Subject: Painting robot for our hire fleet

We hire out finishing equipment to joinery and sheet-metal shops. They keep asking for a small six-axis painting robot arm with a spray gun, on its own platform, for short runs. We would take 800 a year.

The arm must carry 5 kg and reach 903 mm to the wrist centre, with load moments of 12.3, 12.3 and 7 N m on the roll, bend and twist axes. Much of the work is inside cabinets. The nozzle should stand at least 300 mm ahead of the tool flange, and the wrist and forearm must follow it through a 200 mm round opening. The arm must face any direction round the platform, with no dead sector. We want 250°/s on the first three axes, 400°/s on the wrist, and a return to the same point within 0.2 mm at the wrist.

The tool flange is ISO 9409-1-31.5-4-M5. The arm's foot must also fit our pedestals, which have four M8 threads on a 140 mm square. Our controllers feed 200 V servo motors through one size 10B connector with 42 contacts. Our gun is held by two M4 screws 15 mm apart.

Hirers drag these units about. The platform should fit a bay of 900 by 800 mm, and the whole should stay under 80 kg so that four people can carry it. Someone will pull on the cables, so allow 200 N at the plug. We spray waterborne paint only, outside explosive areas, but overspray and hosing down call for IP65.

We can pay about €16,000 each, without controller. The maker is a machine builder with a modest machine shop. No single tool may cost more than €15,000, and two fitters must be able to build an arm by hand.

**Design reasoning**

**What the loads ask of each joint**

The shoulder is worst off with the arm straight out. A 12.3 N m moment from 49 N puts the load 0.25 m beyond the wrist centre, so it hangs 1.05 m from the shoulder axis and gives 51 N m. The links add about 78 N m by estimate, so the shoulder must hold about 130 N m. The same count at the elbow gives about 50 N m. The wrist moments are set by the brief.

**Reaching 903 mm without blocking the cables**

The shoulder sits 105 mm ahead of the swivel axis. The upper arm is 380 mm long and the forearm 410 mm, set back 80 mm from the elbow axis. Stretched out, that gives 105 + 380 + √(410² + 80²) = 903 mm.

A forearm in line with the elbow would look simpler. But the roll motor hangs 34 mm behind the roll axis and would then run into the elbow motor, which lies across the housing. The 80 mm offset lets both motors, and the wires along the roll axis, pass each other.

Both main joints are forked. At the shoulder, the gear unit's crossed roller bearing carries the arm from one ear, and the other ear gives the harness a sealed way in. The bearing lies 82 mm off the arm's middle, so 27 kg puts 22 N m of tilt on it, and a load held out sideways adds 12 N m. The elbow gets a second bearing, an 80 x 100 x 10 mm ball bearing whose outer ring floats.

**Gear units that return to the same point**

Planetary gearboxes are cheaper, but 3 arcminutes of play at 903 mm is 0.8 mm, four times what is allowed. All six axes therefore use strain wave units.

| Axis | Motor | Total ratio | Rated / peak, N m | Needed, N m |
|---|---|---|---|---|
| Swivel | 400 W | 100 | 95 / 280 | acceleration only |
| Shoulder | 750 W | 100 | 137 / 333 | about 130 |
| Elbow | 400 W | 80 | 63 / 137 | about 50 |
| Roll | 100 W | 80 | 14 / 34 | 12.3 |
| Bend | 100 W | 80 | 15 / 29 | 12.3 |
| Twist | 100 W | 50 | 7 / 18 | 7 |

Three motor sizes serve six axes, which helps the price and the spares shelf. Every motor has a 24 V brake and an absolute encoder. The swivel motor stands 42 mm off its axis and drives a hollow unit through gears of 28 and 56 teeth, which keeps the centre free for wires.

**A forearm that follows the gun**

The obvious place for the bend motor is on the bend axis. It is 78 mm long and would start 39 mm from the centre, so it would sweep more than a 234 mm circle as the forearm rolls. That fails the 200 mm opening.

Instead, the bend and twist motors lie side by side across the forearm, facing opposite ways, with a toothed belt in each cheek. The covers then stay within a 141 mm circle. The twist drive turns the corner through a pair of 20-tooth mitre gears. Bending the wrist therefore also turns the twist input, and the controller must correct for it.

The gun sits on a 275 mm lance of 12 x 8 mm quenched and tempered 42CrMo4 tube, aimed 45° off the lance. Flats under the set screws bring the gun back to its aim after cleaning.

**A full turn with a hard stop**

A fixed post would be simplest. With a 20 mm lug and a 10 mm post at 98 mm radius, it takes about 9° off each end and leaves a dead sector of nearly 18°. So the lug pushes a sliding dog, which travels 16.5 mm either way before its polyurethane buffer meets a jaw. The arm turns the full ±180° and stops about a degree later. The stop takes a slow overrun; a crash at full speed bends the dog's pin, which is the piece to replace. Whether the bent pin still stops the arm has to be calculated before release.

**Castings that 800 a year can pay for**

Pressure dies for shells of this size break the €15,000 tool limit. Milling from solid wastes metal: the base alone would start as a 15 kg block. Sand castings in A356 need only patterns and core boxes. They ask for 1.2° of draft, link walls of about 5 mm, cover walls of 3.5 mm, and about 2 mm of stock on machined faces. The two arm covers are the same piece, and so are the two fork covers.

Round pieces such as drive plates, adapters and the elbow journal are turned. Flat plates are laser-cut, and gaskets are cut on rule dies.

**Wires inside, paint outside**

An outside harness would catch on cabinets and collect paint. The arm's own wires run inside and cross the first four axes in braided coils of 600, 340, 335 and 760 mm, tied on both sides of each joint. A sleeve with a 20 mm bore, pressed into the turntable, keeps them off the fast hollow shaft of the swivel.

The two 8 mm hoses for paint and atomising air stay outside. Side by side they would fill 16 mm of that bore, and a leak would wet the encoders. They slide through two guide rings with a 28 mm bore.

The cables end in a plug on the rear panel. A 200 N pull at 127 mm gives 25 N m. The socket's cut-out and its screws leave 42 mm of the panel's width. There 4 mm steel sees at most 227 MPa, just under the 235 MPa yield of S235, and 3 mm would see 400 MPa.

**A platform that four people can lift**

A 10 mm deck, 784 x 310 mm, lies on two folded channels 680 mm long, with four handles. The channels leave 160 mm under the deck. The swivel motor, 127 mm long with its shaft screw, comes out downward through an opening in the deck.

The platform can't hold itself down at full effort. Toward the front edge, with the arm upright, its weight resists about 706 N x 0.305 m = 215 N m, and the shoulder can peak at 333 N m. Four holes take M12 floor anchors. On a short run a hirer may leave them out, and the arm can then tip the platform over. This need is missed: before release each hole needs a switch, not yet in the model below, that keeps the drives off until its bolt is down. Two things have to be worked out first. The switch must tell a tightened bolt from one that stands loose in the hole, or from a washer left on the rail. And the four need their own lead, since all 42 contacts are in use, so the buyer has to say where the controller's stop circuit can take it.

**Building it, and getting back in**

The base is built with its drive and bolted to the deck on trestles. The turntable follows, then the harness, lid, rear panel and bottom plate, then the rails. The upper arm drops between the ears, and its motor and gear unit slide in as one cartridge; the elbow goes in the same way. Spacer, fork and wrist follow, then the covers, the lance and the gun. The belts are tensioned by sliding the motor plates in their slots. At each axis two V-grooves meet at zero. Covers come off for belts and plugs without parting a joint.

**Check against the brief**

- Payload and reach: the reach is met, 903 mm. The 5 kg isn't shown yet: the shoulder has only about 5% in hand at rated torque, on estimated link masses. The links' masses and centres must first be worked out from the model.
- Wrist moments: met on roll and bend, 14 and 15 N m rated. Twist has no margin: 7 N m rated leaves nothing for the flange seal's drag. Its gear unit needs a higher rating confirmed by the supplier, or a larger size.
- Nozzle: met, 336 mm ahead of the flange.
- 200 mm opening: met by the covers at 141 mm. The hoses stand about 85 mm off the axis, and their loops at the gun are to be tested.
- Any direction: met by the swivel, ±180°. The slack of the outside hoses is to be tested at both ends.
- Speed: met with the platform anchored, 300°/s on the first three axes, 460°/s or more on the wrist. At 300°/s the shoulder unit runs 4% over a stock unit's grease limit and is ordered for it.
- Return within 0.2 mm: to be tested. Play in the swivel gears accounts for 0.08 mm at full reach.
- Tool flange, foot, connector, supply and gun screws: met, with four M5 on a 31.5 mm circle, four 9 mm holes on a 140 mm square, size 10B with 42 contacts, 200 V motors and two M4 15 mm apart.
- Bay: met, 784 x 680 mm.
- Own platform for short runs: missed. At full effort it needs the floor anchors, and the drives still start without them.
- Mass: met by estimate, 72 kg.
- 200 N on the cables: met by the panel, with little in hand; plug and glands to be tested.
- IP65: to be tested. Lip seals close the joints and gaskets the covers.
- No explosive areas: accepted, and the arm has no explosion protection.
- Tool limit and hand assembly: served by patterns, rule dies and bench-built groups; the tools are not costed.
- Price: not costed. Sand castings, shared motors and repeated covers serve it. The short motors and slim gear housings are built to order, which works against it. Quotes for parts and tools have to come in before release.

design.py (build123d, millimetres) builds the pieces and their assembly, and ends with product, the parts list, where each made piece names the folder of its shop programs. Its other words: bodies: what moves as one, the first standing still; joins: how the copies of a body hold; joints: a tree, each at 0 in the pose drawn; stops: copies that meet at the end of a range; couples: gears, screws, belts and cables; followers: pushed along until they touch; cables: drawn only; order: each copy with the way it comes from, and how far; show: about six seconds of the product at work; pushed: stays until it is moved on; in_place: wound, tied or threaded where it sits; yearly: how many are made in a year; spec: the ratings, loads, sizes and flows of such a product; drives: what moves each axis; tools: tool points with their payload; unit: two parts of one bought reducer or screw; harnesses: wires and cables with their ends, holds and runs, cut to length. Part 1 of 4:

FILE: design.py
"""Six-axis arm, 5 kg payload and 903 reach, with a spray gun on a lance, on a steel platform.

Each link is drawn in its own frame: X forward, Y toward the near (left) side, Z up along the link.
"""
import functools
import math
from collections import namedtuple

from build123d import *


# ---------------------------------------------------------------- axes
SHOULDER = (105, 295)  # axis 2: ahead of axis 1, above the mounting face
ELBOW = (0, 380)  # axis 3 in the upper arm
ROLL = (-80, 0)  # axis 4 in the elbow housing
FOREARM = 410
FLANGE_FACE = 78
POSE = (33, -22, 66, -101, 21, -100)
LIMITS = ((-180, 180), (-80, 135), (-118, 172), (-360, 360), (-145, 145), (-360, 360))
SPEEDS = (300, 300, 300, 460, 460, 740)  # degrees a second; axes 2 and 3 count forward as positive, and the controller keeps all limits

# ---------------------------------------------------------------- shop sizes
DRAFT = 1.2
SLOPE = math.tan(math.radians(DRAFT))
WALL, COVER_WALL = 5, 3.5
STOCK = 2  # on cast faces that are machined
PLAY, WIDE_PLAY, CLOSE_PLAY = 0.04, 0.12, 0.02  # off a pilot, off a large one, and off a dowel or a pilot that centres a wave generator
LEAD, BREAK = 0.5, 0.3  # lead-in chamfers of milled bores and of turned edges
GASKET, GASKET_SET, FOAM, FOAM_SET = 1, 0.8, 2, 1.4  # rubber and closed-cell foam, as cut and as squeezed
LIP_SET = 0.5  # by this much a seal's lip is bent
JOURNAL_GRIP, PIN_GRIP = 0.004, 0.015  # on the k5 journal of an inner ring, and off the hole of a pressed m6 pin
DOWEL_OUT, PLATE_PIN = 4, (4, 10)  # how far a dowel stands out; the pin that clocks a drive plate or the fork
SCRIBE = 1  # depth of a V-groove; at each axis two of them meet at zero
PITCH = {3: 0.5, 4: 0.7, 5: 0.8, 6: 1, 8: 1.25, 12: 1, 25: 1.5}
CLEARANCE = {3: 3.4, 4: 4.5, 5: 5.5, 6: 6.6, 8: 9}
COUNTERBORE = {3: 6, 4: 8, 5: 9.5, 6: 11, 8: 16}
CAP_HEAD = {3: (5.5, 2.5), 4: (7, 3), 5: (8.5, 4), 6: (10, 5), 8: (13, 6)}  # ISO 4762: across, key
BUTTON_HEAD = {3: (5.7, 1.65, 2), 4: (7.6, 2.2, 2.5), 5: (9.5, 2.75, 3), 6: (10.5, 3.3, 4), 8: (14, 4.4, 5)}  # ISO 7380: across, high, key

# ---------------------------------------------------------------- bought drives
# The motors have the flange, pilot, bolt circle and shaft diameter of stock servos, but are about a fifth shorter, as built to order for a robot
# The reducers have the gear sets and ratings of stock sizes, 2 and 3 with the long cup, in slim housings that are built to order
Bolts = namedtuple("Bolts", "circle count m start", defaults=(0,))
Motor = namedtuple("Motor", "frame corner flange pilot bolts shoulder shaft key stator brake encoder")  # round parts: (across, long)
MOTOR_750 = Motor(80, 102, 8, (70, 3), Bolts(90, 4, 6, 45), (22, 11), (19, 26), 6, (78, 50), (68, 28), (44, 26))
MOTOR_400 = Motor(60, 80, 6, (50, 3), Bolts(70, 4, 5, 45), (17, 11), (14, 22), 5, (59, 50), (54, 26), (44, 24))
MOTOR_100 = Motor(40, 54, 5, (30, 2.5), Bolts(46, 2, 4, 135), (10, 4.5), (8, 11), 2, (38, 40), (37, 20), (35, 18))
POWER_SOCKET, ENCODER_SOCKET, SOCKET_APART, SOCKET_BLOCK = (8.7, 6.7, 6), (9, 4.4, 3), 11, (34, 9, 9)  # Nano-Fit 2x3 and JST GH 6
# flange, body, output: (across, top above the input face); cup: the flexspline's length; nose: round the input shaft's own bearing and seal (across, long)
Reducer = namedtuple("Reducer", "flange body output pitch cup bolts out_bolts dowel out_dowel ratio nose bore", defaults=(None, 0))
REDUCER_1 = Reducer((142, 14), (113, 40), (96, 44), 80, 30, Bolts(132, 12, 5, 15), Bolts(68, 8, 6, 22.5), Bolts(132, 1, 5, 180), Bolts(68, 1, 6), 50, (72, 4), 26)
REDUCER_2 = Reducer((112, 50), (112, 50), (92, 58), 80, 42, Bolts(104, 12, 4), Bolts(70, 12, 6), Bolts(104, 1, 4, 105), Bolts(70, 1, 5, 15), 100)
REDUCER_3 = Reducer((90, 41), (90, 41), (70, 49), 64, 34, Bolts(82, 12, 4), Bolts(50, 8, 6), Bolts(82, 1, 4, 105), Bolts(50, 1, 5, 22.5), 80)
REDUCER_4 = Reducer((80, 8), (63, 22), (52, 28), 43, 18, Bolts(72, 8, 4, 22.5), Bolts(34, 6, 4), Bolts(72, 1, 4), Bolts(40, 1, 4, 90), 50, (40, 16), 16)
REDUCER_5 = Reducer((64, 4), (50, 16), (36, 20), 43, 11, Bolts(57, 8, 3, 22.5), Bolts(28, 8, 3), Bolts(57, 1, 3, 270), Bolts(28, 1, 3, 22.5), 80, (24, 3.5))
REDUCER_6 = Reducer((52, 22), (52, 22), (34, 26), 33, 17, Bolts(46, 6, 3), Bolts(11.5, 4, 4), Bolts(46, 1, 3, 30), Bolts(26, 1, 4, 180), 50, (22, 17))
INPUT_WALL = 2.5  # of a reducer with a nose; in the others, the motor adapter's spigot takes its place
GEAR_MODULE, PINION_TEETH, WHEEL_TEETH, GEAR_WIDTH, BACKLASH = 1, 28, 56, 11, 0.06
WHEEL_BORE, WHEEL_HUB, WHEEL_BOLTS = 32, (50, 7), Bolts(42, 4, 3, 45)
BELT_PITCH, BELT_WIDTH, BELT_BACK, PITCH_LINE = 3, 6, 1.2, 0.38  # HTD 3M
WRIST_TEETH, ROLL_TEETH, PULLEY_WIDTH, PULLEY_RIM, PULLEY_RECESS = 25, (20, 32), 7, (4, 1), (12, 6)  # recess: across, floor
ROLL_SHAFT, ROLL_HUB, SHAFT_FLAT = 22, (32, 8), 0.5
MITRE_TEETH, MITRE_MOUNT, MITRE_HUB, MITRE_SHIM = 20, 18.5, 16, 0.5  # module 1; the shim is picked from 0.3 to 0.7 to set the backlash
SHAFT, SHAFT_KEY, END_WASHER, HUB_WASHER = 8, (2, 6), (5.5, 18, 2), (11, 1)
END_GAP = 0.5  # a keyed shaft ends short of its hub, so that the end screw draws the hub against the shoulder
RING_GRIP, RING_PLAY = 0.016, 0.02  # off the N7 seat of a fixed outer ring, and on the H7 seat of a floating one
INPUT_BEARING, WRIST_BEARING, ELBOW_BEARING = (8, 10.6, 16, 5), (25, 28.8, 37, 7), (80, 87, 100, 10)  # 688, 6805, 6816: bore, between the rings, outside, wide

# ---------------------------------------------------------------- base
FOOT, FOOT_HEIGHT, FOOT_CORNER, FOOT_HOLES = 174, 12, 17, 140
COLUMN, BASE_HEIGHT = 171, 164
BOX_REAR, BOX_WIDTH, BOX_HEIGHT = -112, 122, 130
WINDOW = (92, 104, 66)  # in the rear face: wide, high, middle
PANEL, PANEL_HOLES = (115, 127, 4), [(y, z) for y in (-52, 52, 0) for z in (9, WINDOW[2], 123) if y or z != WINDOW[2]]
MOTOR_1_AT = (GEAR_MODULE * (PINION_TEETH + WHEEL_TEETH) / 2, 0)
MOTOR_1_FACE, GEAR_FLOOR, SEAT_1 = 109, 117, 138
HATCH = [(-76, -28, 12), (42, -8, 32), (42, 8, 32), (-76, 28, 12)]
HATCH_REBATE = [(-76, -28, 17), (56, -22.5, 22.5), (56, 22.5, 22.5), (-76, 28, 17)]
HATCH_DEPTH, HATCH_HOLES = 5, [(x, y) for x in (-72, -15, 42) for y in (-49, 49)]
HATCH_PLATE = [(-86, -44, 11), (56, -32, 23), (56, 32, 23), (-86, 44, 11)]
SLEEVE_1, SLEEVE_SEAL = (24, 20, 108), (30, 4)  # outside, bore, lower end
# The turntable's lug pushes the dog along its greased pin; 1 degree past 180 either way a buffer meets a jaw. The lug bears 22 kN, so that a crash bends the pin first.
STOP_AT, STOP_BLOCK, STOP_JAWS, STOP_FLOOR = -98, (20, 101, 26), 81, 8
STOP_HOLES, STOP_SEAT, STOP_DOWELS, STOP_DOWEL = 33, 4.5, 15, (8, 16)
DOG, DOG_FINGER, DOG_PIN, DOG_PIN_HEIGHT, DOG_BUFFER = (18, 24, 27), (10, 9), (10, 100), 17.1, (10.5, 17, 12)  # buffer: bore, across, long
SOCKET_HEIGHT, SOCKET_FLANGE, SOCKET_BODY, SOCKET_HOLES = 38, (93, 43, 5), (73, 43, 29), (83, 32)  # housing size 10B
SOCKET_CUTOUT, HOOD_LENGTH, GLANDS_APART = (65, 35), 72, 34
GLAND, UNION, SIGNAL_CAP = (25, 7, 28, 26, 26, 0), (12, 14, 15, 13, 16, 6.1), (12, 10, 22, 21, 18, 0)  # thread, its length, flats, body, its length, bore
AIR_PORTS, SIGNAL_PORT, PORT = [(-14, 84), (10, 107), (-12, 107), (-34, 107)], (33, 103), 12
BOARD, BOARD_AT, BOARD_HOLES, STANDOFF, STANDOFF_HOLE = (50, 70, 1.6), (-56, 0), (42, 62), 8, 4.2
HOLDER, BATTERY_HEIGHT, HOLDER_HOLES, CELL, CELL_HEIGHT = (17, 56, 11.5), 64.5, 33, (14.3, 50.3), 9
SHEET = 2

# ---------------------------------------------------------------- turntable
TABLE, TABLE_BOTTOM, TABLE_TOP, TABLE_EDGE = 180, 166, 240, 7
EAR, EAR_INSIDE, EAR_FACE = 74, 59, 88
DRIVE_BOSS, DRIVE_FACE = 143, 98  # on the far ear
SWIVEL_SEAL, SHOULDER_SEAL, ELBOW_SEAL, ROLL_SEAL, WRIST_SEAL = (154, 5), (122, 4), (108, 4), (88, 3), (48, 3)  # axial lip seals: across, wide
TABLE_SIDE = [(*SHOULDER, EAR), (-54, 332, -75), (-100, 247, 10), (-100, 176, 10), (66, 226, 60), (112, 252, 58)]
EAR_ROOM = [(10, 216, 20), (60, 218, 22), (*SHOULDER, 52)]
EAR_BORE, EAR_COVER, EAR_BOLTS, EAR_PLATE_BOLTS = 114, (138, 10), Bolts(124, 8, 4), Bolts(124, 8, 5)
TABLE_FLOOR, LID, LID_OPENING, LID_BOLTS = 192, 102, 81, Bolts(92, 6, 4)  # the screw under the shoulder's hub is left out
LID_SEAT, LID_PLATE, LID_RIB = 236, 6, 11  # the lid takes the rear buffer's 4.9 kN
TABLE_EARTH = (-22.5, 0)
FLOOR_BRIDGE, EAR_BRIDGE, BRIDGE = ((-56, 50), 45, 22), ((40, 228), 25, 12), (24, 5)  # place, turn, height; length and section
LUG = (20, 20, 157.5)  # long, wide, underside

# ---------------------------------------------------------------- upper arm
HUB_FACE, CHEEK_INSIDE, CHEEK_FACE, CROTCH = 55, 55, 78, 200
ARM_SIDE = [(0, 0, 67), (2, 215, 53), (-243, 128, -200)]
CHEEK = [(0, 130, 39), (*ELBOW, 69)]
CHEEK_POCKETS = ((45.5, 337, 55.5), (44.5, 325, 64))  # near and far: their upper corners, and the radius that they leave round axis 3
ARM_COVER_HEIGHT, ARM_COVER_CROWN = 18, (20, 2.4, 0.8)  # crown: edge, fullness, inset
ARM_COVER_HOLES = [(0, 99), *[(s * x, z) for s in (1, -1) for x, z in ((41.5, 215), (51.5, 299), (55.5, 331), (36, 429))]]
ARM_WINDOW = [(0, 135, 19), (0, 168, 21)]
HUB_WAY = [(0, 0, 33), (0, 22, 30)]  # for the harness, beside the encoder of motor 2
ADAPTER, BULKHEAD = 8, 12
SEAT_2, SEAT_3 = -28, -24  # where motors 2 and 3 meet their adapters
CHEEK_BORE, CHEEK_SEAT, CHEEK_PLATE, CHEEK_BOLTS = 92, 76, (108, 8), Bolts(100, 8, 4)
BEARING_3_AT, JOURNAL_PILOT, JOURNAL_FLANGE, JOURNAL_BOLTS, JOURNAL_BORE = 62, 84, (99, 4), Bolts(92, 8, 3), 74  # the elbow's second bearing, in the near cheek
JOURNAL_WAY, JOURNAL_TIE = [(-13, -18, 14), (0, -16.5, 20), (13, -18, 14), (0, 0, 20)], (23, 0)
ARM_TIES, ARM_TIE_FACE = (212, 282), 68
ARM_EARTH, HUB_TIE = (-11, 260), (36, 0)
ARM_LUG, ARM_GUIDE = (58, 137), (-24, 233)  # the lugs on the arm's front edges; the hose guide on its cover
PAD = (20, 10)
# Buffers meet within a degree past each end of axes 2 and 3. Their seats: lean of the normal, distance, place along the seat
REAR_PAD, THROAT_PAD, FRONT_PAD, CROTCH_PAD = (-90, 53, 68), (39, 230.5, -48), (90, 53.5, -155), (-28.5, 195, 53)
SCOOP_AT, SCOOP = 173.2, [(102, -170), (108, -148), (141, -128), (141, -76), (130, 5), (110, 35)]  # room for the fork's covers at this angle of axis 3: (across, along the forearm)

# ---------------------------------------------------------------- elbow housing
ELBOW_SIDE = [(0, 0, 60), (-56, 84, 28), (-112, 84, 28), (-95, 22, 45), (-62, -20, 54)]
ELBOW_HALF, ELBOW_EDGE, ELBOW_HUB, ELBOW_FACE = 52, 18, 110, 52.5
BACK_ANGLE, BACK_FACE, BACK_LUGS = 30, 62, (82, 25, -20)  # the cover's joint face, and its screws along it
NECK, NECK_END, SEAT_4 = 94, 149, 124
ELBOW_MARK = 20  # the zero marks of axis 3 lie this far above it
ANVIL = (-129, 128)  # the boss on the neck that meets the crotch's buffer
ELBOW_GUIDE, GUIDE_FACE = (ROLL[0], 135), 53  # the hose guide on the neck's near side, clear of the cheek
ELBOW_EARTHS = [(-70, 27), (-70, -27)]
MOTOR_4_AT, MOTOR_4_FACE = (-114, 0), 84  # belt 147-3M
POSTS_4, POST_4_AT = [(-100, -26), (-100, 26)], -71.5
SLEEVE_4 = (15, 12.5, 82)
VALVE_ANGLE, VALVE_FACE, VALVE_AT, VALVE = 41, 62, 62, (44, 26, 24)
VALVE_STEM = (12, 18)
PLATE = 4  # motor plates

# ---------------------------------------------------------------- forearm and wrist
TUBE, SPACER_LENGTH, FORK_ROOT = 92, 70, -190
FORK_SIDE = [(0, 0, 37), (-27, -82, 20), (-25, -116, 22), (25, -116, 22), (27, -82, 20)]
FORK_INSIDE, FORK_FACE, FORK_CROTCH = 29.5, 39, -78.5
FORK_PAD = 4  # wall behind the cover's joint face
FORK_COVER_HEIGHT, FORK_COVER_CROWN = 19, (12, 2.5, 1.2)
FORK_COVER_HOLES = [(0, -130.5), (-37, -72), (37, -72), (-32, -30), (32, -30), (0, REDUCER_5.bolts.circle / 2)]  # the last passes the flange of reducer 5 or the trunnion
FORK_PILOT, FORK_BOLTS, FORK_WEB = 84, [(x, y) for x in (-23, 23) for y in (-23, 23)], 10
MOTOR_5_AT, SEAT_5 = (19.5, -103), 35  # belts 285-3M
PLATE_5_HOLES = [(14, -73), (-12, -73)]
FORK_EARTH = (-24, -52)
BARREL, BARREL_FACE, NOSE, NOSE_END, CAP_END = 68, 27.5, 56, 41, 67
SEAT_6, WRIST_WEB, WRIST_ROOM = 38, 14, 34.5
FLANGE_SEAL = (41, 2)  # across, wide
FLANGE, FLANGE_RECESS, FLANGE_BOLTS, FLANGE_PIN = 40, (20, 8), Bolts(31.5, 4, 5, 45), 5  # ISO 9409-1-31.5-4-M5
BRACKET, BRACKET_SHEET, BRACKET_HOLES = 18, 1.5, 10
LOW_BRACKET, TALL_BRACKET = (9, 14), (18, 55)  # from the leg to the screws, height

# ---------------------------------------------------------------- tool and platform
LANCE, LANCE_BORE, LANCE_LENGTH, LANCE_FOOT = 12, 8, 275, (5, 20, 24)  # foot: plate, boss across, high
GUN_BLOCK, GUN_SOCKET, GUN_ANGLE = (20, 25, 42), 16, 45
GUN_BODY, GUN_CAP, GUN_HOLES, GUN_MOUNT = (34, 34, 62), (34, 40), 15, -9
HOSE_GUIDE = (28, 5, 3)  # bore of the ring in which the hoses slide, section, foot
DECK_TOP, DECK, DECK_MIDDLE = 170, (784, 310, 10), -35
RAIL, RAIL_SHEET, RAIL_BEND = (62, 680, 160), 5, 6
HANDLE_HOLES, HANDLE_AT, HANDLE, HANDLE_SEAT = 150, 248, (24, 56, 17), 10
RAIL_HOLES_AT, DECK_HOLES = 358, (-110, 0, 110)
DECK_GROOVES = (25, 28)  # count, pitch
ANCHORS, ANCHOR_HOLE = (-280, 280), 14  # for M12 floor anchors


# ================================================================ outlines, faces and machined features
def polar(radius, angle, centre=(0, 0)):
    return centre[0] + radius * math.cos(math.radians(angle)), centre[1] + radius * math.sin(math.radians(angle))


def ring(bolts, centre=(0, 0)):
    return [polar(bolts.circle / 2, bolts.start + k * 360 / bolts.count, centre) for k in range(bolts.count)]


def corners(wide, high, centre=(0, 0)):
    return [(centre[0] + a * wide / 2, centre[1] + b * high / 2) for a, b in ((-1, -1), (1, -1), (1, 1), (-1, 1))]


def oblong(wide, high, radius, centre=(0, 0)):
    return [(*at, radius) for at in corners(wide - 2 * radius, high - 2 * radius, centre)]


def band(circles, inset=0.0):
    """The face inside a band laid anticlockwise round circles (u, v, radius); a negative radius is a hollow."""
    rounds = [(Vector(u, v), r - inset) for u, v, r in circles]
    pairs = list(zip(rounds, rounds[1:] + rounds[:1]))
    normals = [(b - a).normalized().rotate(Axis.Z, math.degrees(math.asin((ra - rb) / (b - a).length)) - 90) for (a, ra), (b, rb) in pairs]
    edges = []
    for k, ((a, ra), (b, rb)) in enumerate(pairs):
        come, go = normals[k - 1], normals[k]
        turn = math.degrees(math.atan2(come.cross(go).Z, come.dot(go))) % math.copysign(360, ra)
        edges.append(Edge.make_three_point_arc(a + come * ra, a + come.rotate(Axis.Z, turn / 2) * ra, a + go * ra))
        edges.append(Edge.make_line(a + go * ra, b + go * rb))
    return Face(Wire(edges))


class Side(namedtuple("Side", "plane way")):
    """A flat place on a piece: a plane, and the way (1 or -1 along its normal) that it looks."""

    def lifted(self, height):
        return Side(self.plane.offset(self.way * height), self.way)

    def at(self, point=(0, 0)):
        return self.plane.location * Pos(*point) * Rot(90 - 90 * self.way, 0, 0)

    def each(self, points):
        return [self.at(point) for point in points]


def top(z):
    return Side(Plane.XY.offset(z), 1)


def under(z):
    return Side(Plane.XY.offset(z), -1)


def far(y):
    return Side(Plane.XZ.offset(-y), 1)


def near(y):
    return Side(Plane.XZ.offset(-y), -1)


def front(x):
    return Side(Plane.YZ.offset(x), 1)


def rear(x):
    return Side(Plane.YZ.offset(x), -1)


def both(y):
    return near(y), far(-y)


def leaning(angle, distance):
    """A side whose normal leans from Z toward X by the angle."""
    return Side(Plane(Rot(0, angle, 0)).offset(distance), 1)


def slab(circles, side, height, inset=0.0, slope=SLOPE):
    """An outline raised from a side, with draft."""
    return Solid.make_loft([side.lifted(h).plane * band(circles, inset + abs(h) * slope).outer_wire() for h in (0, height)], ruled=True)


def dome(circles, side, height, edge, full, inset=0.0, steps=12):
    """An outline raised from a side and rounded in by `edge`; full: 2 is elliptic, 4 nearly square."""
    turns = [math.radians(k * 0.445) for k in range(201)]
    rises = [height * math.sin(t) ** (2 / full) for t in turns]
    flank = Wire.make_polygon([(h, inset + h * SLOPE + edge * (1 - math.cos(t) ** (2 / full))) for h, t in zip(rises, turns)], close=False)
    rows = [flank @ (k / steps) for k in range(steps + 1)]
    return Solid.make_loft([side.lifted(row.X).plane * band(circles, row.Y).outer_wire() for row in rows])


def pillow(circles, half, edge, full, inset=0.0):
    """Two domes that meet on the parting plane."""
    return dome(circles, near(0), half, edge, full, inset) + dome(circles, far(0), half, edge, full, inset)


def boss(side, point, across, height, mode=Mode.ADD, slope=SLOPE):
    """A round boss with draft."""
    with BuildSketch(Plane(side.at(point)), mode=Mode.PRIVATE) as foot:
        Circle(across / 2)
    extrude(foot.sketch, height, taper=math.degrees(math.atan(slope)), mode=mode)


def rod(side, point, across, height, mode=Mode.ADD):
    boss(side, point, across, height, mode, 0)


def block(side, point, wide, high, height, mode=Mode.ADD):
    with Locations(side.lifted(height / 2).at(point)):
        Box(wide, high, abs(height), mode=mode)


def raised(outline, side, height, mode=Mode.ADD):
    extrude(side.plane * outline, height, dir=side.plane.z_dir * side.way, mode=mode)


def spun(points):
    """A solid of revolution about Z through (diameter, z) points."""
    return Solid.revolve(Face(Wire.make_polygon([(d / 2, 0, z) for d, z in points])), 360, Axis.Z)


def lying_core(side, point, steps):
    """A round core or boss whose axis lies in the parting plane y = 0: (diameter, height) steps, with draft on both ends."""
    (first, low), (last, high), half = steps[0], steps[-1], max(steps)[0] / 2 + 1
    at, axis = side.at(point), side.plane.z_dir * side.way
    ridge = [(-half, low), (0, low - half * SLOPE), (half, low), (half, high), (0, high + half * SLOPE), (-half, high)]
    across = axis.cross(Vector(0, half, 0))
    wedge = Solid.extrude(Face(Wire.make_polygon([at.position + Vector(0, y, 0) + axis * h - across for y, h in ridge])), across * 2)
    add((at * spun([(0, low - 2), (first, low - 2), *steps[1:-1], (last, high + 2), (0, high + 2)])) & wedge)


# A bore or pocket stands on its floor, a hole goes down from its mouth.
Bore = namedtuple("Bore", "name side point d depth cored fit", defaults=(0, False))
Pocket = namedtuple("Pocket", "name side outline depth")
Facing = namedtuple("Facing", "name side outline depth")
Drilled = namedtuple("Drilled", "name side points d depth")
Sunk = namedtuple("Sunk", "name side points d depth")
Reamed = namedtuple("Reamed", "name side points d depth through", defaults=(False,))
Tapped = namedtuple("Tapped", "name side points m depth through", defaults=(False,))
Undercut = namedtuple("Undercut", "name side point d depth")  # a seat behind a narrower bore; it goes down from its shoulder
Scribed = namedtuple("Scribed", "name side lines")


def pilot_hole(cut):
    """Diameter and depth of the drill before a tap or reamer."""
    return (round(cut.m - PITCH[cut.m], 1), cut.depth + 3 * PITCH[cut.m]) if isinstance(cut, Tapped) else (round(cut.d - 0.2, 1), cut.depth + 1)


def machine(cuts):
    """Takes the listed features out of the part that is being built."""
    for cut in cuts:
        if isinstance(cut, (Pocket, Facing)):
            raised(cut.outline, cut.side, cut.depth, Mode.SUBTRACT)
            continue
        if isinstance(cut, Scribed):
            add([slab([(*end, 2 * SCRIBE + 0.02) for end in line], cut.side.lifted(SCRIBE), -2 * SCRIBE, slope=1) for line in cut.lines], mode=Mode.SUBTRACT)
            continue
        d = cut.m if isinstance(cut, Tapped) else cut.d
        if isinstance(cut, Bore) and cut.fit:
            tool = spun([(0, 0), (d, 0), (d, cut.depth - LEAD), (d + 2 * LEAD, cut.depth), (0, cut.depth)])
        elif isinstance(cut, (Bore, Sunk)):
            tool = spun([(0, 0), (d, 0), (d, cut.depth), (0, cut.depth)])
        elif isinstance(cut, (Drilled, Undercut)) or cut.through:
            tool = spun([(0, 0), (d, 0), (d, -cut.depth), (0, -cut.depth)])
        else:
            drill, deep = pilot_hole(cut)
            tool = spun([(0, 0), (d, 0), (d, -cut.depth), (drill, -cut.depth), (drill, -deep), (0, -deep - drill / 2 * math.tan(math.radians(20)))])
        add([at * tool for at in cut.side.each([cut.point] if isinstance(cut, (Bore, Undercut)) else cut.points)], mode=Mode.SUBTRACT)


def disc(across, bore=0, centre=(0, 0)):
    return Pos(*centre) * Face(Wire.make_circle(across / 2), [Wire.make_circle(bore / 2)] if bore else [])


def bracket_holes(at, size, way=-1):
    """The two screws of a tie bracket whose leg stands at (u, v), with its foot that way along u."""
    return [(at[0] + way * size[0], at[1] + s * BRACKET_HOLES / 2) for s in (-1, 1)]


def seal_groove(seal):
    return disc(seal[0], seal[0] - 6.4)


def dowel_hole(side, dowel, centre=(0, 0), through=0):
    """A slip fit for the dowel of the mating part."""
    return Reamed("dowel", side, ring(dowel, centre), dowel.m, through or DOWEL_OUT + 1, bool(through))


def pin_hole(side, dowel, centre=(0, 0)):
    return Reamed("pressed dowel", side, ring(dowel, centre), dowel.m - PIN_GRIP, PLATE_PIN[1] - DOWEL_OUT)


def zero_mark(side, start, end):
    return Scribed("zero mark", side, [(start, end)])


def pad_seat(pad):
    angle, distance, along = pad
    return leaning(angle, distance), (along, 0)


def pad_thread(pad):
    side, point = pad_seat(pad)
    return Tapped("stop pad", side, [point], 4, 9)


EAR_PIN, CHEEK_PIN, FORK_PIN = (Bolts(circle, 1, PLATE_PIN[0], angle) for circle, angle in ((EAR_BOLTS.circle, 22.5), (CHEEK_BOLTS.circle, 22.5), (70, 90)))


# ================================================================ castings: outside, cores, machining
@functools.cache
def base_outside():
    with BuildPart() as part:
        add(slab(oblong(FOOT, FOOT, FOOT_CORNER), top(-STOCK), FOOT_HEIGHT + 2 * STOCK))
        boss(top(-STOCK), (0, 0), COLUMN, BASE_HEIGHT + 2 * STOCK)
        add(slab(oblong(80, BOX_WIDTH, 4, (BOX_REAR + 36, 0)), top(-STOCK), BOX_HEIGHT + 2 * STOCK))
    return part.part


@functools.cache
def base_cores():
    with BuildPart() as motor_room:
        boss(top(14), (0, 0), COLUMN - 2 * WALL - 1, MOTOR_1_FACE - STOCK - 14)
        add(slab(oblong(70, WINDOW[0] + 6, 8, (BOX_REAR + 41, 0)), top(14), MOTOR_1_FACE - STOCK - 14))
        add(slab(oblong(22, WINDOW[0], 6, (BOX_REAR + 19.5, 0)), top(MOTOR_1_FACE - STOCK), 12))
        for point in HATCH_HOLES:
            boss(top(14), point, 12, 4, Mode.SUBTRACT)
        add(slab(HATCH, top(-STOCK), 18))
        add(slab(HATCH, under(-STOCK), 20))
    with BuildPart() as gear_room:
        rod(top(GEAR_FLOOR), (0, 0), COLUMN - 19, 9)
        fillet(gear_room.edges().filter_by(GeomType.CIRCLE), 3)
        rod(top(GEAR_FLOOR + 8), (0, 0), REDUCER_1.body[0], 20)
        boss(top(SEAT_1 + STOCK), (0, 0), REDUCER_1.flange[0] - 2 * STOCK, 50)
    return [motor_room.part, gear_room.part]


POST_1_AT, EARTH_AT = (-13, 0), (-10, 24)
BASE_CUTS = [
    Facing("foot", under(0), band(oblong(FOOT + 36, FOOT + 4, 5, (-16, 0))), STOCK),
    Pocket("recess of the bottom plate", under(HATCH_DEPTH), band(HATCH_PLATE, -0.5), HATCH_DEPTH),
    Pocket("rebate of the gasket", under(HATCH_DEPTH + FOAM_SET), band(HATCH_REBATE), FOAM_SET),
    Pocket("way in for motor 1", under(16), band(oblong(65, 65, 10.5, MOTOR_1_AT)), 16 - HATCH_DEPTH),
    Pocket("seat of motor 1", under(MOTOR_1_FACE), band(oblong(116, 64, 10.5, (MOTOR_1_AT[0] - 26, 0))), STOCK + 1),
    Bore("pilot of motor 1", under(GEAR_FLOOR + 1), MOTOR_1_AT, MOTOR_400.pilot[0], GEAR_FLOOR + 1 - MOTOR_1_FACE, fit=True),
    Tapped("bottom plate", under(HATCH_DEPTH), HATCH_HOLES, 4, 7.5),
    Tapped("motor 1", under(MOTOR_1_FACE), ring(MOTOR_400.bolts, MOTOR_1_AT), 5, GEAR_FLOOR - MOTOR_1_FACE + 1, True),
    Tapped("cable post", under(MOTOR_1_FACE), bracket_holes(POST_1_AT, TALL_BRACKET), 3, GEAR_FLOOR - MOTOR_1_FACE + 1, True),
    Tapped("earth", under(MOTOR_1_FACE), [EARTH_AT], 4, GEAR_FLOOR - MOTOR_1_FACE + 1, True),
    Facing("rim", top(BASE_HEIGHT), disc(COLUMN), STOCK),
    Pocket("seat of the stop", top(BOX_HEIGHT), band(oblong(44, BOX_WIDTH + 24, 11, (STOP_AT - 10, 0))), STOCK + 1),
    Bore("seat of reducer 1", top(SEAT_1), (0, 0), REDUCER_1.flange[0], BASE_HEIGHT - SEAT_1, 110, True),
    Bore("room of the pinion", top(GEAR_FLOOR + 5), MOTOR_1_AT, GEAR_MODULE * PINION_TEETH + 4, SEAT_1 - GEAR_FLOOR - 5),
    Bore("way of the sleeve", top(MOTOR_1_FACE - 1), (0, 0), SLEEVE_1[0] + 2, GEAR_FLOOR - MOTOR_1_FACE + 2),
    Bore("seat of the sleeve's seal", top(GEAR_FLOOR - 5), (0, 0), SLEEVE_SEAL[0], 5, SLEEVE_1[0], True),
    Tapped("reducer 1", top(SEAT_1), ring(REDUCER_1.bolts), 5, 13, True),
    dowel_hole(top(SEAT_1), REDUCER_1.dowel),
    zero_mark(top(BASE_HEIGHT), (0, -80), (0, -COLUMN / 2)),
    Tapped("stop", top(BOX_HEIGHT), [(STOP_AT, s * STOP_HOLES) for s in (-1, 1)], 6, 12, True),
    Reamed("dowels of the stop", top(BOX_HEIGHT), [(STOP_AT, s * STOP_DOWELS) for s in (-1, 1)], STOP_DOWEL[0] - PIN_GRIP, 12, True),
    Sunk("seats of the foot bolts", top(FOOT_HEIGHT), corners(FOOT_HOLES, FOOT_HOLES), COUNTERBORE[8], STOCK + 1),
    Drilled("foot bolts", under(0), corners(FOOT_HOLES, FOOT_HOLES), CLEARANCE[8], FOOT_HEIGHT + STOCK),
    Facing("rear face", rear(BOX_REAR), band(oblong(BOX_WIDTH + 4, BOX_HEIGHT + 8, 2, (0, WINDOW[2]))), 4.5),
    Pocket("window", rear(BOX_REAR + 11), band(oblong(*WINDOW[:2], 8.5, (0, WINDOW[2]))), 11),
    Tapped("rear panel", rear(BOX_REAR), PANEL_HOLES, 4, 7),
]
BASE_PORTS = [Tapped("grease fill and vent", side, [(0, GEAR_FLOOR + 4.5)], 6, 8, True) for side in (front(83), far(-83))]


def make_base():
    with BuildPart() as part:
        add(base_outside())
        add(base_cores(), mode=Mode.SUBTRACT)
        machine(BASE_CUTS + BASE_PORTS)
    return part.part


@functools.cache
def turntable_outside():
    with BuildPart() as part:
        extrude(Plane.XZ * band(TABLE_SIDE), TABLE / 2 + 10, taper=DRAFT, both=True)
        with BuildSketch(Plane.XY.offset(TABLE_BOTTOM - 10)):
            with Locations((TABLE, 0)):
                SlotCenterToCenter(2 * TABLE, TABLE)
        extrude(amount=250, mode=Mode.INTERSECT)
        flanks = [face for face in part.faces() if abs(face.normal_at().Z) < 1e-6 and face.bounding_box().size.Z > 70]
        fillet([edge for face in flanks for edge in face.edges() if edge.bounding_box().size.X > 0.01], TABLE_EDGE)
        block(top(LUG[2] - STOCK), (-STOP_AT, 0), *LUG[:2], 32)
        boss(far(TABLE_EDGE - TABLE / 2), SHOULDER, DRIVE_BOSS, DRIVE_FACE + STOCK + TABLE_EDGE - TABLE / 2)
    return part.part


OUTPUT_1 = SEAT_1 + REDUCER_1.output[1]


@functools.cache
def turntable_cores():
    scoop = ARM_SIDE[0][2] + 3
    gap = [(-108, TABLE_TOP + STOCK + 10, 10), (46, TABLE_TOP + STOCK - 5, -5), (80, 242, 10), (90, 380, 10), (-108, 275, 10)]
    throat = [(90, 238, 20), (140, 188, 20), (190, 250, 20), (190, 375, 20), (90, 375, 20)]
    with BuildPart() as between_ears:
        for side in both(0):
            add(slab(gap, side, EAR_INSIDE))
            add(slab(throat, side, EAR_INSIDE))
            boss(side, SHOULDER, 2 * scoop + 2, EAR_INSIDE)
        seat, point = pad_seat(THROAT_PAD)
        boss(seat.lifted(-24), point, PAD[0] + 12, 24, Mode.SUBTRACT, 0.2)
    with BuildPart() as room:
        rod(top(TABLE_FLOOR + STOCK), (0, 0), TABLE - 12, TABLE_TOP - TABLE_FLOOR - 9)
        fillet(room.edges().filter_by(GeomType.CIRCLE), 5)
        raised(disc(LID + 2, LID_OPENING - 2 * STOCK), top(LID_SEAT - LID_RIB), LID_RIB, Mode.SUBTRACT)
        raised(band(throat, -7), near(-EAR_INSIDE - 6), 2 * EAR_INSIDE + 12, Mode.SUBTRACT)
        rod(near(-EAR_INSIDE - 6), SHOULDER, 2 * (scoop + WALL + 2), 2 * EAR_INSIDE + 12, Mode.SUBTRACT)
        raised(band(EAR_ROOM), near(EAR_INSIDE + 6), 17)
        raised(band(EAR_ROOM), far(-EAR_INSIDE - 6), 12)
        for side in both(EAR_INSIDE):
            boss(side, SHOULDER, EAR_BORE - 2 * STOCK, 50)
    with BuildPart() as skirt:
        lying_core(top(TABLE_BOTTOM), (0, 0), [(SWIVEL_SEAL[0] - 8, -20), (SWIVEL_SEAL[0] - 8, 6), (SWIVEL_SEAL[0] - 14, 9)])
    return [between_ears.part, room.part, skirt.part]


@functools.cache
def turntable_tie_bridges():
    length, section = BRIDGE
    with BuildPart() as bridges:
        for side, (point, angle, height) in ((top(TABLE_FLOOR + STOCK), FLOOR_BRIDGE), (near(EAR_INSIDE + 6), EAR_BRIDGE)):
            with BuildSketch(Plane(side.at(point) * Rot(0, 0, side.way * angle) * Rot(90, 0, 0))):
                add(band(oblong(length, height + 4, 3, (0, height / 2 - 2))))
                add(band(oblong(length - 2 * section, 5.5, 2, (0, height - section - 3))), mode=Mode.SUBTRACT)
            extrude(amount=section / 2, both=True)
    return bridges.part


LID_SCREWS = ring(LID_BOLTS)[1:]
TURNTABLE_CUTS = [
    Pocket("lug", under(LUG[2]), band(oblong(LUG[0] + 12, LUG[1] + 12, 10.5, (-STOP_AT, 0))), STOCK),
    Bore("seat of the seal", under(TABLE_BOTTOM + SWIVEL_SEAL[1]), (0, 0), *SWIVEL_SEAL, SWIVEL_SEAL[0] - 10, True),
    Bore("room of reducer 1", under(OUTPUT_1 - 2), (0, 0), REDUCER_1.body[0] + 5, 6),
    Bore("pilot of reducer 1", under(OUTPUT_1), (0, 0), REDUCER_1.output[0], 2, fit=True),
    Drilled("reducer 1", under(OUTPUT_1), ring(REDUCER_1.out_bolts), CLEARANCE[6], TABLE_FLOOR + 2 - OUTPUT_1),
    dowel_hole(under(OUTPUT_1), REDUCER_1.out_dowel),
    Bore("seat of the lid", top(LID_SEAT), (0, 0), LID + 2, TABLE_TOP + 4 - LID_SEAT),
    Bore("opening", top(LID_SEAT - LID_RIB - 1), (0, 0), LID_OPENING, LID_RIB + 1),
    Bore("floor", top(TABLE_FLOOR), (0, 0), LID_OPENING - 1, STOCK + 1),
    Bore("seat of the sleeve", top(OUTPUT_1 - 1), (0, 0), SLEEVE_1[0], TABLE_FLOOR + 1 - OUTPUT_1, fit=True),
    Tapped("lid", top(LID_SEAT), LID_SCREWS, 4, 6.5),
    Tapped("earth", top(TABLE_FLOOR), [TABLE_EARTH], 4, 6.2),
    *[cut for side, s, face in ((near, 1, EAR_FACE), (far, -1, DRIVE_FACE)) for cut in (
        Bore("seat of the cover", side(s * face), SHOULDER, EAR_COVER[0] + 2 if s > 0 else DRIVE_BOSS + 2, STOCK + 1, 106),
        Bore("ear", side(s * (EAR_INSIDE - 1)), SHOULDER, EAR_BORE, face - EAR_INSIDE + 1, 106, True))],
    *[Undercut("seat of the seal", side, SHOULDER, *SHOULDER_SEAL) for side in both(EAR_INSIDE + SHOULDER_SEAL[1])],
    Tapped("shoulder cover", near(EAR_FACE), ring(EAR_BOLTS, SHOULDER), 4, 8),
    Tapped("drive plate", far(-DRIVE_FACE), ring(EAR_PLATE_BOLTS, SHOULDER), 5, 13),
    pin_hole(far(-DRIVE_FACE), EAR_PIN, SHOULDER),
    zero_mark(far(-TABLE / 2), (0, TABLE_BOTTOM), (0, TABLE_BOTTOM + 16)),
    zero_mark(top(SHOULDER[1] + EAR - 1.3), (SHOULDER[0], 1 - EAR_INSIDE), (SHOULDER[0], -10 - EAR_INSIDE)),
]
TURNTABLE_PADS = [pad_thread(THROAT_PAD)]


def make_turntable():
    with BuildPart() as part:
        add(turntable_outside())
        for core in turntable_cores():
            add(core, mode=Mode.SUBTRACT)
        add(turntable_tie_bridges())
        machine(TURNTABLE_CUTS + TURNTABLE_PADS)
    return part.part


@functools.cache
def shoulder_cover_outside():
    across, height = EAR_COVER
    with BuildPart() as part:
        with BuildSketch(Plane.XZ) as section:
            with BuildLine():
                Polyline((0, height + 1), (0, -STOCK), (across / 2, -STOCK), (across / 2 - 0.5, height - 2))
                TangentArc((0, height + 1), (across / 2 - 0.5, height - 2), tangent=(1, 0))
            make_face()
            fillet(section.vertices().sort_by_distance((across / 2, height))[0], 4)
        revolve(axis=Axis.Z)
    return part.part


def shoulder_cover_cores():
    room = EAR_COVER[1] - COVER_WALL
    return [spun([(0, -14), (EAR_BORE - 2, -14), (EAR_BORE, -STOCK), (EAR_BORE - 10, room - 1), (0, room + 0.5)])]


SHOULDER_COVER_SEAT = 4
SHOULDER_COVER_CUTS = [
    Facing("joint face", under(0), disc(EAR_COVER[0] + 2), STOCK),
    Drilled("screws", under(0), ring(EAR_BOLTS), CLEARANCE[4], EAR_COVER[1]),
    Sunk("screw heads", top(SHOULDER_COVER_SEAT), ring(EAR_BOLTS), COUNTERBORE[4], 6),
]


def make_shoulder_cover():
    with BuildPart() as part:
        add(shoulder_cover_outside())
        add(shoulder_cover_cores(), mode=Mode.SUBTRACT)
        machine(SHOULDER_COVER_CUTS)
    return part.part


JOURNAL_END = BEARING_3_AT + ELBOW_BEARING[3]
ARM_TIE_PAD = oblong(16, ARM_TIES[1] - ARM_TIES[0] + 22, 4, (ARM_EARTH[0], sum(ARM_TIES) / 2))


@functools.cache
def upper_arm_outside():
    with BuildPart() as part:
        add(pillow(ARM_SIDE, HUB_FACE + 1.5, 6, 3))
        for side in both(40):
            add(slab(CHEEK, side, CHEEK_FACE + STOCK - 40))
        for side, (x, z, hub) in zip(both(CHEEK_FACE + STOCK), CHEEK_POCKETS):
            pocket = [(*CHEEK[0][:2], CHEEK[0][2] - 13), (x, z, 5), (*ELBOW, -hub), (-x, z, 5)]
            add(slab(pocket, side, CHEEK_INSIDE + 7 - CHEEK_FACE - STOCK, slope=3 * SLOPE), mode=Mode.SUBTRACT)
        for side in both(CHEEK_FACE + STOCK):
            boss(Side(side.plane, -side.way), ELBOW, CHEEK_BORE - 2 * STOCK, 28, Mode.SUBTRACT, 2 * SLOPE)
        for side in both(0):
            add(slab(oblong(14, 12, 4, ARM_LUG), side, HUB_FACE - 7))
        add(slab(ARM_TIE_PAD, near(CHEEK_INSIDE + 6), ARM_TIE_FACE + STOCK - CHEEK_INSIDE - 6))
        for z, rib in zip(ARM_TIES, (88, 104)):
            add(slab(oblong(rib, 6, 2, (0, z)), far(-CHEEK_INSIDE - 6), 14, slope=2 * SLOPE))
        lying_core(*pad_seat(REAR_PAD), [(PAD[0] + 8, -8), (PAD[0] + 2, STOCK)])
        lying_core(*pad_seat(CROTCH_PAD), [(PAD[0] + 4, -22), (PAD[0] + 1, 1)])
    return part.part


@functools.cache
def upper_arm_cores():
    gap = [(-78, CROTCH - 12, 8), (-30, CROTCH - 40, -40), (30, CROTCH - 40, -40), (78, CROTCH - 12, 8), (78, 465, 8), (-78, 465, 8)]
    with BuildPart() as between_cheeks:
        for side in both(0):
            add(slab(gap, side, CHEEK_INSIDE))
        fillet(between_cheeks.faces().filter_by(Plane.XZ).edges(), 6)
        seat, point = pad_seat(CROTCH_PAD)
        boss(seat.lifted(-6), point, PAD[0] + 6, 6, Mode.SUBTRACT, 0.2)
    folded = Side(Plane(Pos(0, 0, ELBOW[1]) * Rot(0, SCOOP_AT, 0) * Pos(*ROLL, FOREARM)), 1)
    with BuildPart() as swept:
        lying_core(folded, (0, 0), SCOOP)
    with BuildPart() as scoop:
        for side in both(0):
            add(slab(oblong(50, 210, 8, (60, 50)), side, HUB_FACE))
        add(swept.part, mode=Mode.INTERSECT)
    with BuildPart() as room:
        add(pillow(ARM_SIDE, HUB_FACE - WALL, 6, 3, WALL))
        block(top(CROTCH - 11), (0, 0), 200, 200, 100, Mode.SUBTRACT)
        rod(far(SEAT_2 + BULKHEAD), (0, 0), 2 * ARM_SIDE[0][2] - 6, 50, Mode.SUBTRACT)
        add(folded.at() * spun([(0, SCOOP[0][1] - WALL), *[(across + 2 * WALL + 1, z + math.copysign(2, z)) for across, z in SCOOP], (0, SCOOP[-1][1] + WALL)]), mode=Mode.SUBTRACT)
        for pad, across in ((REAR_PAD, PAD[0] + 10), (FRONT_PAD, PAD[0] + 14), (CROTCH_PAD, PAD[0])):
            side, point = pad_seat(pad)
            rod(side.lifted(-15), point, 14, 15, Mode.SUBTRACT)
            rod(side.lifted(-WALL), point, across, 15, Mode.SUBTRACT)
        rod(far(0), (0, 0), MOTOR_750.frame - STOCK, 40)
        boss(far(SEAT_2 - STOCK), (0, 0), REDUCER_2.flange[0] - 2 * STOCK, 45)
        add(slab(HUB_WAY, near(30), 48))
        for side in both(40):
            add(slab(ARM_WINDOW, side, 38))
    return [between_cheeks.part, room.part, scoop.part]


UPPER_ARM_CUTS = [
    *[Facing("joint face of the cover", side, band(CHEEK, -1), STOCK) for side in both(CHEEK_FACE)],
    *[Bore("side of the hub", side, (0, 0), 2 * ARM_SIDE[0][2] - 6, STOCK, 56) for side in both(HUB_FACE)],
    Pocket("cable way", near(HUB_FACE - 8), band(HUB_WAY, -2), 8),
    Bore("seat of reducer 2", far(SEAT_2), (0, 0), REDUCER_2.flange[0], HUB_FACE + SEAT_2, 76, True),
    Pocket("way in for motor 2", far(SEAT_2 + BULKHEAD + 1), band(oblong(MOTOR_750.frame + 2, MOTOR_750.frame + 2, 10.5)), BULKHEAD + 1),
    Tapped("reducer 2", far(SEAT_2), ring(REDUCER_2.bolts), 4, BULKHEAD + 0.5, True),
    dowel_hole(far(SEAT_2), REDUCER_2.dowel),
    Bore("seat of the drive plate", far(-CHEEK_SEAT), ELBOW, CHEEK_PLATE[0], CHEEK_FACE - CHEEK_SEAT, 84, True),
    Bore("far cheek", far(1 - CHEEK_INSIDE), ELBOW, CHEEK_BORE, CHEEK_SEAT - CHEEK_INSIDE + 1, 84, True),
    Bore("boss of the bearing", near(JOURNAL_END), ELBOW, CHEEK_PLATE[0] + 5, CHEEK_FACE - JOURNAL_END, 84),
    Bore("seat of the bearing", near(CHEEK_INSIDE - 1), ELBOW, ELBOW_BEARING[2] + RING_PLAY, JOURNAL_END - CHEEK_INSIDE + 1, 84, True),
    *[Undercut("seat of the seal", side, ELBOW, *ELBOW_SEAL) for side in both(CHEEK_INSIDE + ELBOW_SEAL[1])],
    Tapped("drive plate", far(-CHEEK_SEAT), ring(CHEEK_BOLTS, ELBOW), 4, 10),
    pin_hole(far(-CHEEK_SEAT), CHEEK_PIN, ELBOW),
    *[Tapped("cover", side, ARM_COVER_HOLES, 4, 9) for side in both(CHEEK_FACE)],
    Pocket("seat of the tie brackets", near(ARM_TIE_FACE), band(ARM_TIE_PAD, -4.5), STOCK + 1),
    Tapped("earth", near(ARM_TIE_FACE), [ARM_EARTH], 4, 8.2),
    Tapped("tie bracket on the hub", near(HUB_FACE), bracket_holes(HUB_TIE, LOW_BRACKET, 1), 3, WALL + 1, True),
    Tapped("tie brackets", near(ARM_TIE_FACE), [p for z in ARM_TIES for p in bracket_holes((-5, z), LOW_BRACKET)], 3, 6),
    *[Sunk("seat of the stop pad", side, [point], PAD[0] + 4, 6) for side, point in map(pad_seat, (REAR_PAD, FRONT_PAD))],
    *map(pad_thread, (REAR_PAD, FRONT_PAD)),
    zero_mark(far(-HUB_FACE - 1.5), (0, EAR - 2), (0, EAR + 8)),
    zero_mark(rear(-65.6), (1 - CHEEK_INSIDE, ELBOW[1] + ELBOW_MARK), (-10 - CHEEK_INSIDE, ELBOW[1] + ELBOW_MARK)),
]
UPPER_ARM_PADS = [pad_thread(CROTCH_PAD)]


def make_upper_arm():
    with BuildPart() as part:
        add(upper_arm_outside())
        for core in upper_arm_cores():
            add(core, mode=Mode.SUBTRACT)
        machine(UPPER_ARM_CUTS + UPPER_ARM_PADS)
    return part.part


def cover_core(circles, height, edge, full, inset, holes, boss_across, studs=()):
    """The room under a domed cover, and its print. The boss of each screw runs into the wall; a stud's stands alone."""
    with BuildPart() as room:
        add(dome(circles, top(-STOCK - 0.5), height + STOCK + 0.5 - COVER_WALL, edge - COVER_WALL, full, inset + COVER_WALL))
        for point in holes:
            rim = band(circles).outer_wire().closest_points(Vector(point))[0]
            lug = [(*at, boss_across / 2 + 1) for at in (point, (rim.X, rim.Y))]
            add(slab(lug, under(height), height + 4, slope=2 * SLOPE), mode=Mode.SUBTRACT)
        for point in studs:
            boss(under(height), point, boss_across + 2, height + 4, Mode.SUBTRACT, 2 * SLOPE)
        add(slab(circles, under(-STOCK), 12, inset + 2))
    return room.part


@functools.cache
def arm_cover_outside():
    return dome(CHEEK, top(-STOCK), ARM_COVER_HEIGHT + STOCK, *ARM_COVER_CROWN)


@functools.cache
def arm_cover_cores():
    return [cover_core(CHEEK, ARM_COVER_HEIGHT, *ARM_COVER_CROWN, ARM_COVER_HOLES, 11, [ARM_GUIDE])]


ARM_COVER_SEAT, ARM_GUIDE_SEAT = 8, ARM_COVER_HEIGHT - 1.5
ARM_COVER_CUTS = [
    Facing("joint face", under(0), band(CHEEK), STOCK),
    Drilled("screws", under(0), ARM_COVER_HOLES, CLEARANCE[4], ARM_COVER_SEAT),
    Sunk("screw heads", top(ARM_COVER_SEAT), ARM_COVER_HOLES, COUNTERBORE[4], ARM_COVER_HEIGHT - ARM_COVER_SEAT),
    Sunk("seat of the hose guide", top(ARM_GUIDE_SEAT), [ARM_GUIDE], 12, STOCK),
    Tapped("hose guide", top(ARM_GUIDE_SEAT), [ARM_GUIDE], 5, 8.3),
]


def make_arm_cover():
    with BuildPart() as part:
        add(arm_cover_outside())
        add(arm_cover_cores(), mode=Mode.SUBTRACT)
        machine(ARM_COVER_CUTS)
    return part.part


BACK = leaning(-90 - BACK_ANGLE, BACK_FACE)
VALVE_SIDE = leaning(VALVE_ANGLE, VALVE_FACE)
BACK_SCREWS = [(at.position.X, at.position.Z) for at in BACK.lifted(8).each([(t, 0) for t in BACK_LUGS])]
LUG_FACE, BACK_LUG = ELBOW_HALF - COVER_WALL - 1.5, (14, 8, 13)


def along_back(start, end):
    """Seen from the side, a strip between two heights over the elbow cover's joint face."""
    places = [BACK.lifted(h).at((t, 0)).position for t, h in ((-62, start + 3), (172, start + 3), (172, end - 3), (-62, end - 3))]
    return [(p.X, p.Z, 3) for p in places]


@functools.cache
def elbow_skin():
    return pillow(ELBOW_SIDE, ELBOW_HALF, ELBOW_EDGE, 3.5)


@functools.cache
def elbow_outside():
    with BuildPart() as part:
        add(elbow_skin())
        block(BACK.lifted(20), (50, 0), 300, 200, 80, Mode.SUBTRACT)
        for side in both(30):
            boss(side, (0, 0), ELBOW_HUB, ELBOW_FACE + STOCK - 30)
        lying_core(top(0), ROLL, [(NECK, 80), (NECK, NECK_END + STOCK)])
        lying_core(rear(ANVIL[0]), (0, ANVIL[1]), [(PAD[0] + 2, -5), (PAD[0] - 2, 0)])
        boss(near(NECK / 2 - 2), ELBOW_GUIDE, 14, GUIDE_FACE + STOCK + 2 - NECK / 2)
        for side in both(0):
            pad = [VALVE_SIDE.lifted(h).at((t - VALVE_AT, 0)).position for t, h in ((-21, -8), (21, -8), (21, -1), (-21, -1))]
            add(slab([(p.X, p.Z, 3) for p in pad], side, VALVE[1] / 2 + 2))
    return part.part

@functools.cache
def elbow_cores():
    with BuildPart() as room:
        add(pillow(ELBOW_SIDE, ELBOW_HALF - WALL - 0.5, ELBOW_EDGE - 3, 3.5, WALL))
        rod(far(SEAT_3 + BULKHEAD), (0, 0), ELBOW_HUB + 4, 50, Mode.SUBTRACT)
        for point, across in (*[(p, 14) for p in POSTS_4 + ELBOW_EARTHS], ((POST_4_AT + TALL_BRACKET[0] + 3, 0), 20)):
            rod(top(MOTOR_4_FACE + PLATE - STOCK), point, across, 30, Mode.SUBTRACT)
        block(VALVE_SIDE.lifted(-12), (-VALVE_AT, 0), VALVE[0], VALVE_STEM[0] + 10, 12, Mode.SUBTRACT)
        rod(near(ELBOW_FACE - 8), (0, 0), JOURNAL_FLANGE[0] + 2, 8, Mode.SUBTRACT)
        for side in both(0):
            add(slab(along_back(1, 34), side, ELBOW_HALF + 12))
        for t in BACK_LUGS:
            for s in (-1, 1):
                block(BACK.lifted(-10), (t, s * (LUG_FACE - BACK_LUG[1] / 2 + 0.75)), BACK_LUG[0] + 3, BACK_LUG[1] + 4.5, BACK_LUG[2] + 10, Mode.SUBTRACT)
        rod(far(0), (0, 0), MOTOR_400.frame - STOCK, 40)
        boss(far(SEAT_3 - STOCK), (0, 0), REDUCER_3.flange[0] - 2 * STOCK, 45)
        boss(near(25), (0, 0), CHEEK_BORE - 13, 50)
        lying_core(top(0), ROLL, [(44, 92), (44, 112), (56, 116), (56, SEAT_4 + STOCK), (76, SEAT_4 + STOCK), (76, NECK_END + 20)])
    return [room.part]


VALVE_HOLES = [(s * 16 - VALVE_AT, 0) for s in (-1, 1)]
BACK_LUG_TOPS = [band(oblong(*BACK_LUG[:2], 1, (t, s * (LUG_FACE - BACK_LUG[1] / 2)))).outer_wire() for t in BACK_LUGS for s in (-1, 1)]
ELBOW_CUTS = [
    Pocket("joint face of the cover", BACK, Face(band(oblong(234, 140, 11, (55, 0))).outer_wire(), BACK_LUG_TOPS), BACK_LUG[2] + 1),
    *[Facing("side of the hub", side, disc(ELBOW_HUB + 2), STOCK) for side in both(ELBOW_FACE)],
    Bore("pilot of the journal", near(ELBOW_FACE - 14), (0, 0), JOURNAL_PILOT, 14, 76, True),
    Tapped("journal", near(ELBOW_FACE), ring(JOURNAL_BOLTS), 3, 8.5, True),
    Bore("seat of reducer 3", far(SEAT_3), (0, 0), REDUCER_3.flange[0], ELBOW_FACE + SEAT_3, 56, True),
    Pocket("way in for motor 3", far(SEAT_3 + BULKHEAD + 1), band(oblong(MOTOR_400.frame + 2, MOTOR_400.frame + 2, 8.5)), BULKHEAD + 1),
    Tapped("reducer 3", far(SEAT_3), ring(REDUCER_3.bolts), 4, BULKHEAD + 0.5, True),
    dowel_hole(far(SEAT_3), REDUCER_3.dowel),
    zero_mark(far(-ELBOW_HALF), (-64, ELBOW_MARK), (-76, ELBOW_MARK)),
    Facing("end of the neck", top(NECK_END), disc(NECK + 2, 0, ROLL), STOCK + 1.5),
    Bore("seat of reducer 4", top(SEAT_4), ROLL, REDUCER_4.flange[0], NECK_END - SEAT_4, 54, True),
    Tapped("reducer 4", top(SEAT_4), ring(REDUCER_4.bolts, ROLL), 4, 10),
    dowel_hole(top(SEAT_4), REDUCER_4.dowel, ROLL),
    zero_mark(top(NECK_END), (ROLL[0], 0.5 - TUBE / 2), (ROLL[0], -1 - NECK / 2)),
    Sunk("seats of the motor plate and the earth rings", under(MOTOR_4_FACE + PLATE), POSTS_4 + ELBOW_EARTHS, 16, STOCK + 1),
    Sunk("seat of the cable post", under(MOTOR_4_FACE + PLATE), [(POST_4_AT + TALL_BRACKET[0] + 3, 0)], 22, STOCK + 1),
    Tapped("motor plate and earth", under(MOTOR_4_FACE + PLATE), POSTS_4 + ELBOW_EARTHS, 4, 9),
    Tapped("cable post", under(MOTOR_4_FACE + PLATE), [(POST_4_AT + TALL_BRACKET[0], s * BRACKET_HOLES / 2) for s in (-1, 1)], 3, 6),
    *[Tapped("cover", side, BACK_SCREWS, 4, BACK_LUG[1], True) for side in both(LUG_FACE)],
    Sunk("seat of the hose guide", near(GUIDE_FACE), [ELBOW_GUIDE], 16, STOCK),
    Tapped("hose guide", near(GUIDE_FACE), [ELBOW_GUIDE], 5, 8.3),
    Pocket("seat of the valve", VALVE_SIDE, band(oblong(VALVE[0] + 10, VALVE[1] + 20, 8.5, (-VALVE_AT, 0))), STOCK + 1),
    Tapped("valve", VALVE_SIDE, VALVE_HOLES, 3, 7),
    Drilled("air line", VALVE_SIDE, [(-VALVE_AT, 0)], VALVE_STEM[0] + 1, 13),
]


def make_elbow_housing():
    with BuildPart() as part:
        add(elbow_outside())
        add(elbow_cores(), mode=Mode.SUBTRACT)
        machine(ELBOW_CUTS)
    return part.part


@functools.cache
def elbow_cover_outside():
    with BuildPart() as part:
        add(elbow_skin())
        block(BACK.lifted(-10), (50, 0), 300, 200, -150, Mode.SUBTRACT)
    return part.part


@functools.cache
def elbow_cover_cores():
    with BuildPart() as room:
        add(pillow(ELBOW_SIDE, ELBOW_HALF - COVER_WALL, ELBOW_EDGE - 2, 3.5, COVER_WALL))
        block(BACK.lifted(-8), (50, 0), 300, 200, -150, Mode.SUBTRACT)
        for side in both(LUG_FACE - STOCK):
            for point in BACK_SCREWS:
                rod(side, point, 16, 8, Mode.SUBTRACT)
        for side in both(0):
            add(slab(along_back(-30, -1), side, ELBOW_HALF + 12))
    return [room.part]


ELBOW_COVER_SEAT = ELBOW_HALF - 2
ELBOW_COVER_CUTS = [
    Facing("joint face", Side(BACK.lifted(FOAM_SET).plane, -1), band(oblong(214, 2 * ELBOW_HALF + 4, 5, (55, 0))), STOCK + 2),
    *[Pocket("pads for the lugs", Side(BACK.lifted(15).plane, -1), band(oblong(BACK_LUG[0] + 7, 10, 3.2, (t, s * (LUG_FACE - 4.95)))), 15) for t in BACK_LUGS for s in (-1, 1)],
    *[Sunk("screw heads", side, BACK_SCREWS, COUNTERBORE[4], 3) for side in both(ELBOW_COVER_SEAT)],
    *[Drilled("screws", side, BACK_SCREWS, CLEARANCE[4], 4) for side in both(ELBOW_COVER_SEAT)],
]


def make_elbow_cover():
    with BuildPart() as part:
        add(elbow_cover_outside())
        add(elbow_cover_cores(), mode=Mode.SUBTRACT)
        machine(ELBOW_COVER_CUTS)
    return part.part


SPACER_WEB, SPIGOT, SPACER_TIE = 9, 3, (-21, 0)


@functools.cache
def spacer_outside():
    with BuildPart() as part:
        lying_core(top(0), (0, 0), [(TUBE, -1.5), (TUBE, SPACER_LENGTH + SPIGOT + 1.5)])
    return part.part


@functools.cache
def spacer_cores():
    with BuildPart() as room:
        lying_core(top(0), (0, 0), [(TUBE - 16, SPACER_WEB + 2.5), (TUBE - 9, 15), (TUBE - 9, 50), (52, 59), (52, SPACER_LENGTH + 45)])
    return [room.part]


SPACER_CUTS = [
    Facing("rear end", under(0), disc(TUBE + 2), STOCK + 1.5),
    Bore("pilot of reducer 4", under(2), (0, 0), REDUCER_4.output[0], 2, fit=True),
    Reamed("seat of the sleeve", under(2), [(0, 0)], SLEEVE_4[0], SPACER_WEB, True),
    Drilled("reducer 4", under(2), ring(REDUCER_4.out_bolts), CLEARANCE[4], SPACER_WEB),
    dowel_hole(under(2), REDUCER_4.out_dowel, through=SPACER_WEB + 1),
    Pocket("groove of the seal", under(ROLL_SEAL[1]), seal_groove(ROLL_SEAL), ROLL_SEAL[1]),
    zero_mark(under(0), (0, 0.2 - TUBE / 2), (0, -1 - NECK / 2)),
    Facing("front end", top(SPACER_LENGTH + SPIGOT), disc(TUBE + 2), STOCK + 1.5),
    Pocket("spigot", top(SPACER_LENGTH - 0.2), disc(FORK_PILOT + 42, FORK_PILOT - PLAY), SPIGOT + 0.2),
    Bore("floor", top(SPACER_WEB), (0, 0), 46, STOCK + 1),
    Tapped("fork", top(SPACER_LENGTH + SPIGOT), FORK_BOLTS, 5, 11),
    pin_hole(top(SPACER_LENGTH + SPIGOT), FORK_PIN),
    Tapped("tie bracket", top(SPACER_LENGTH + SPIGOT), bracket_holes(SPACER_TIE, LOW_BRACKET), 3, 6),
]
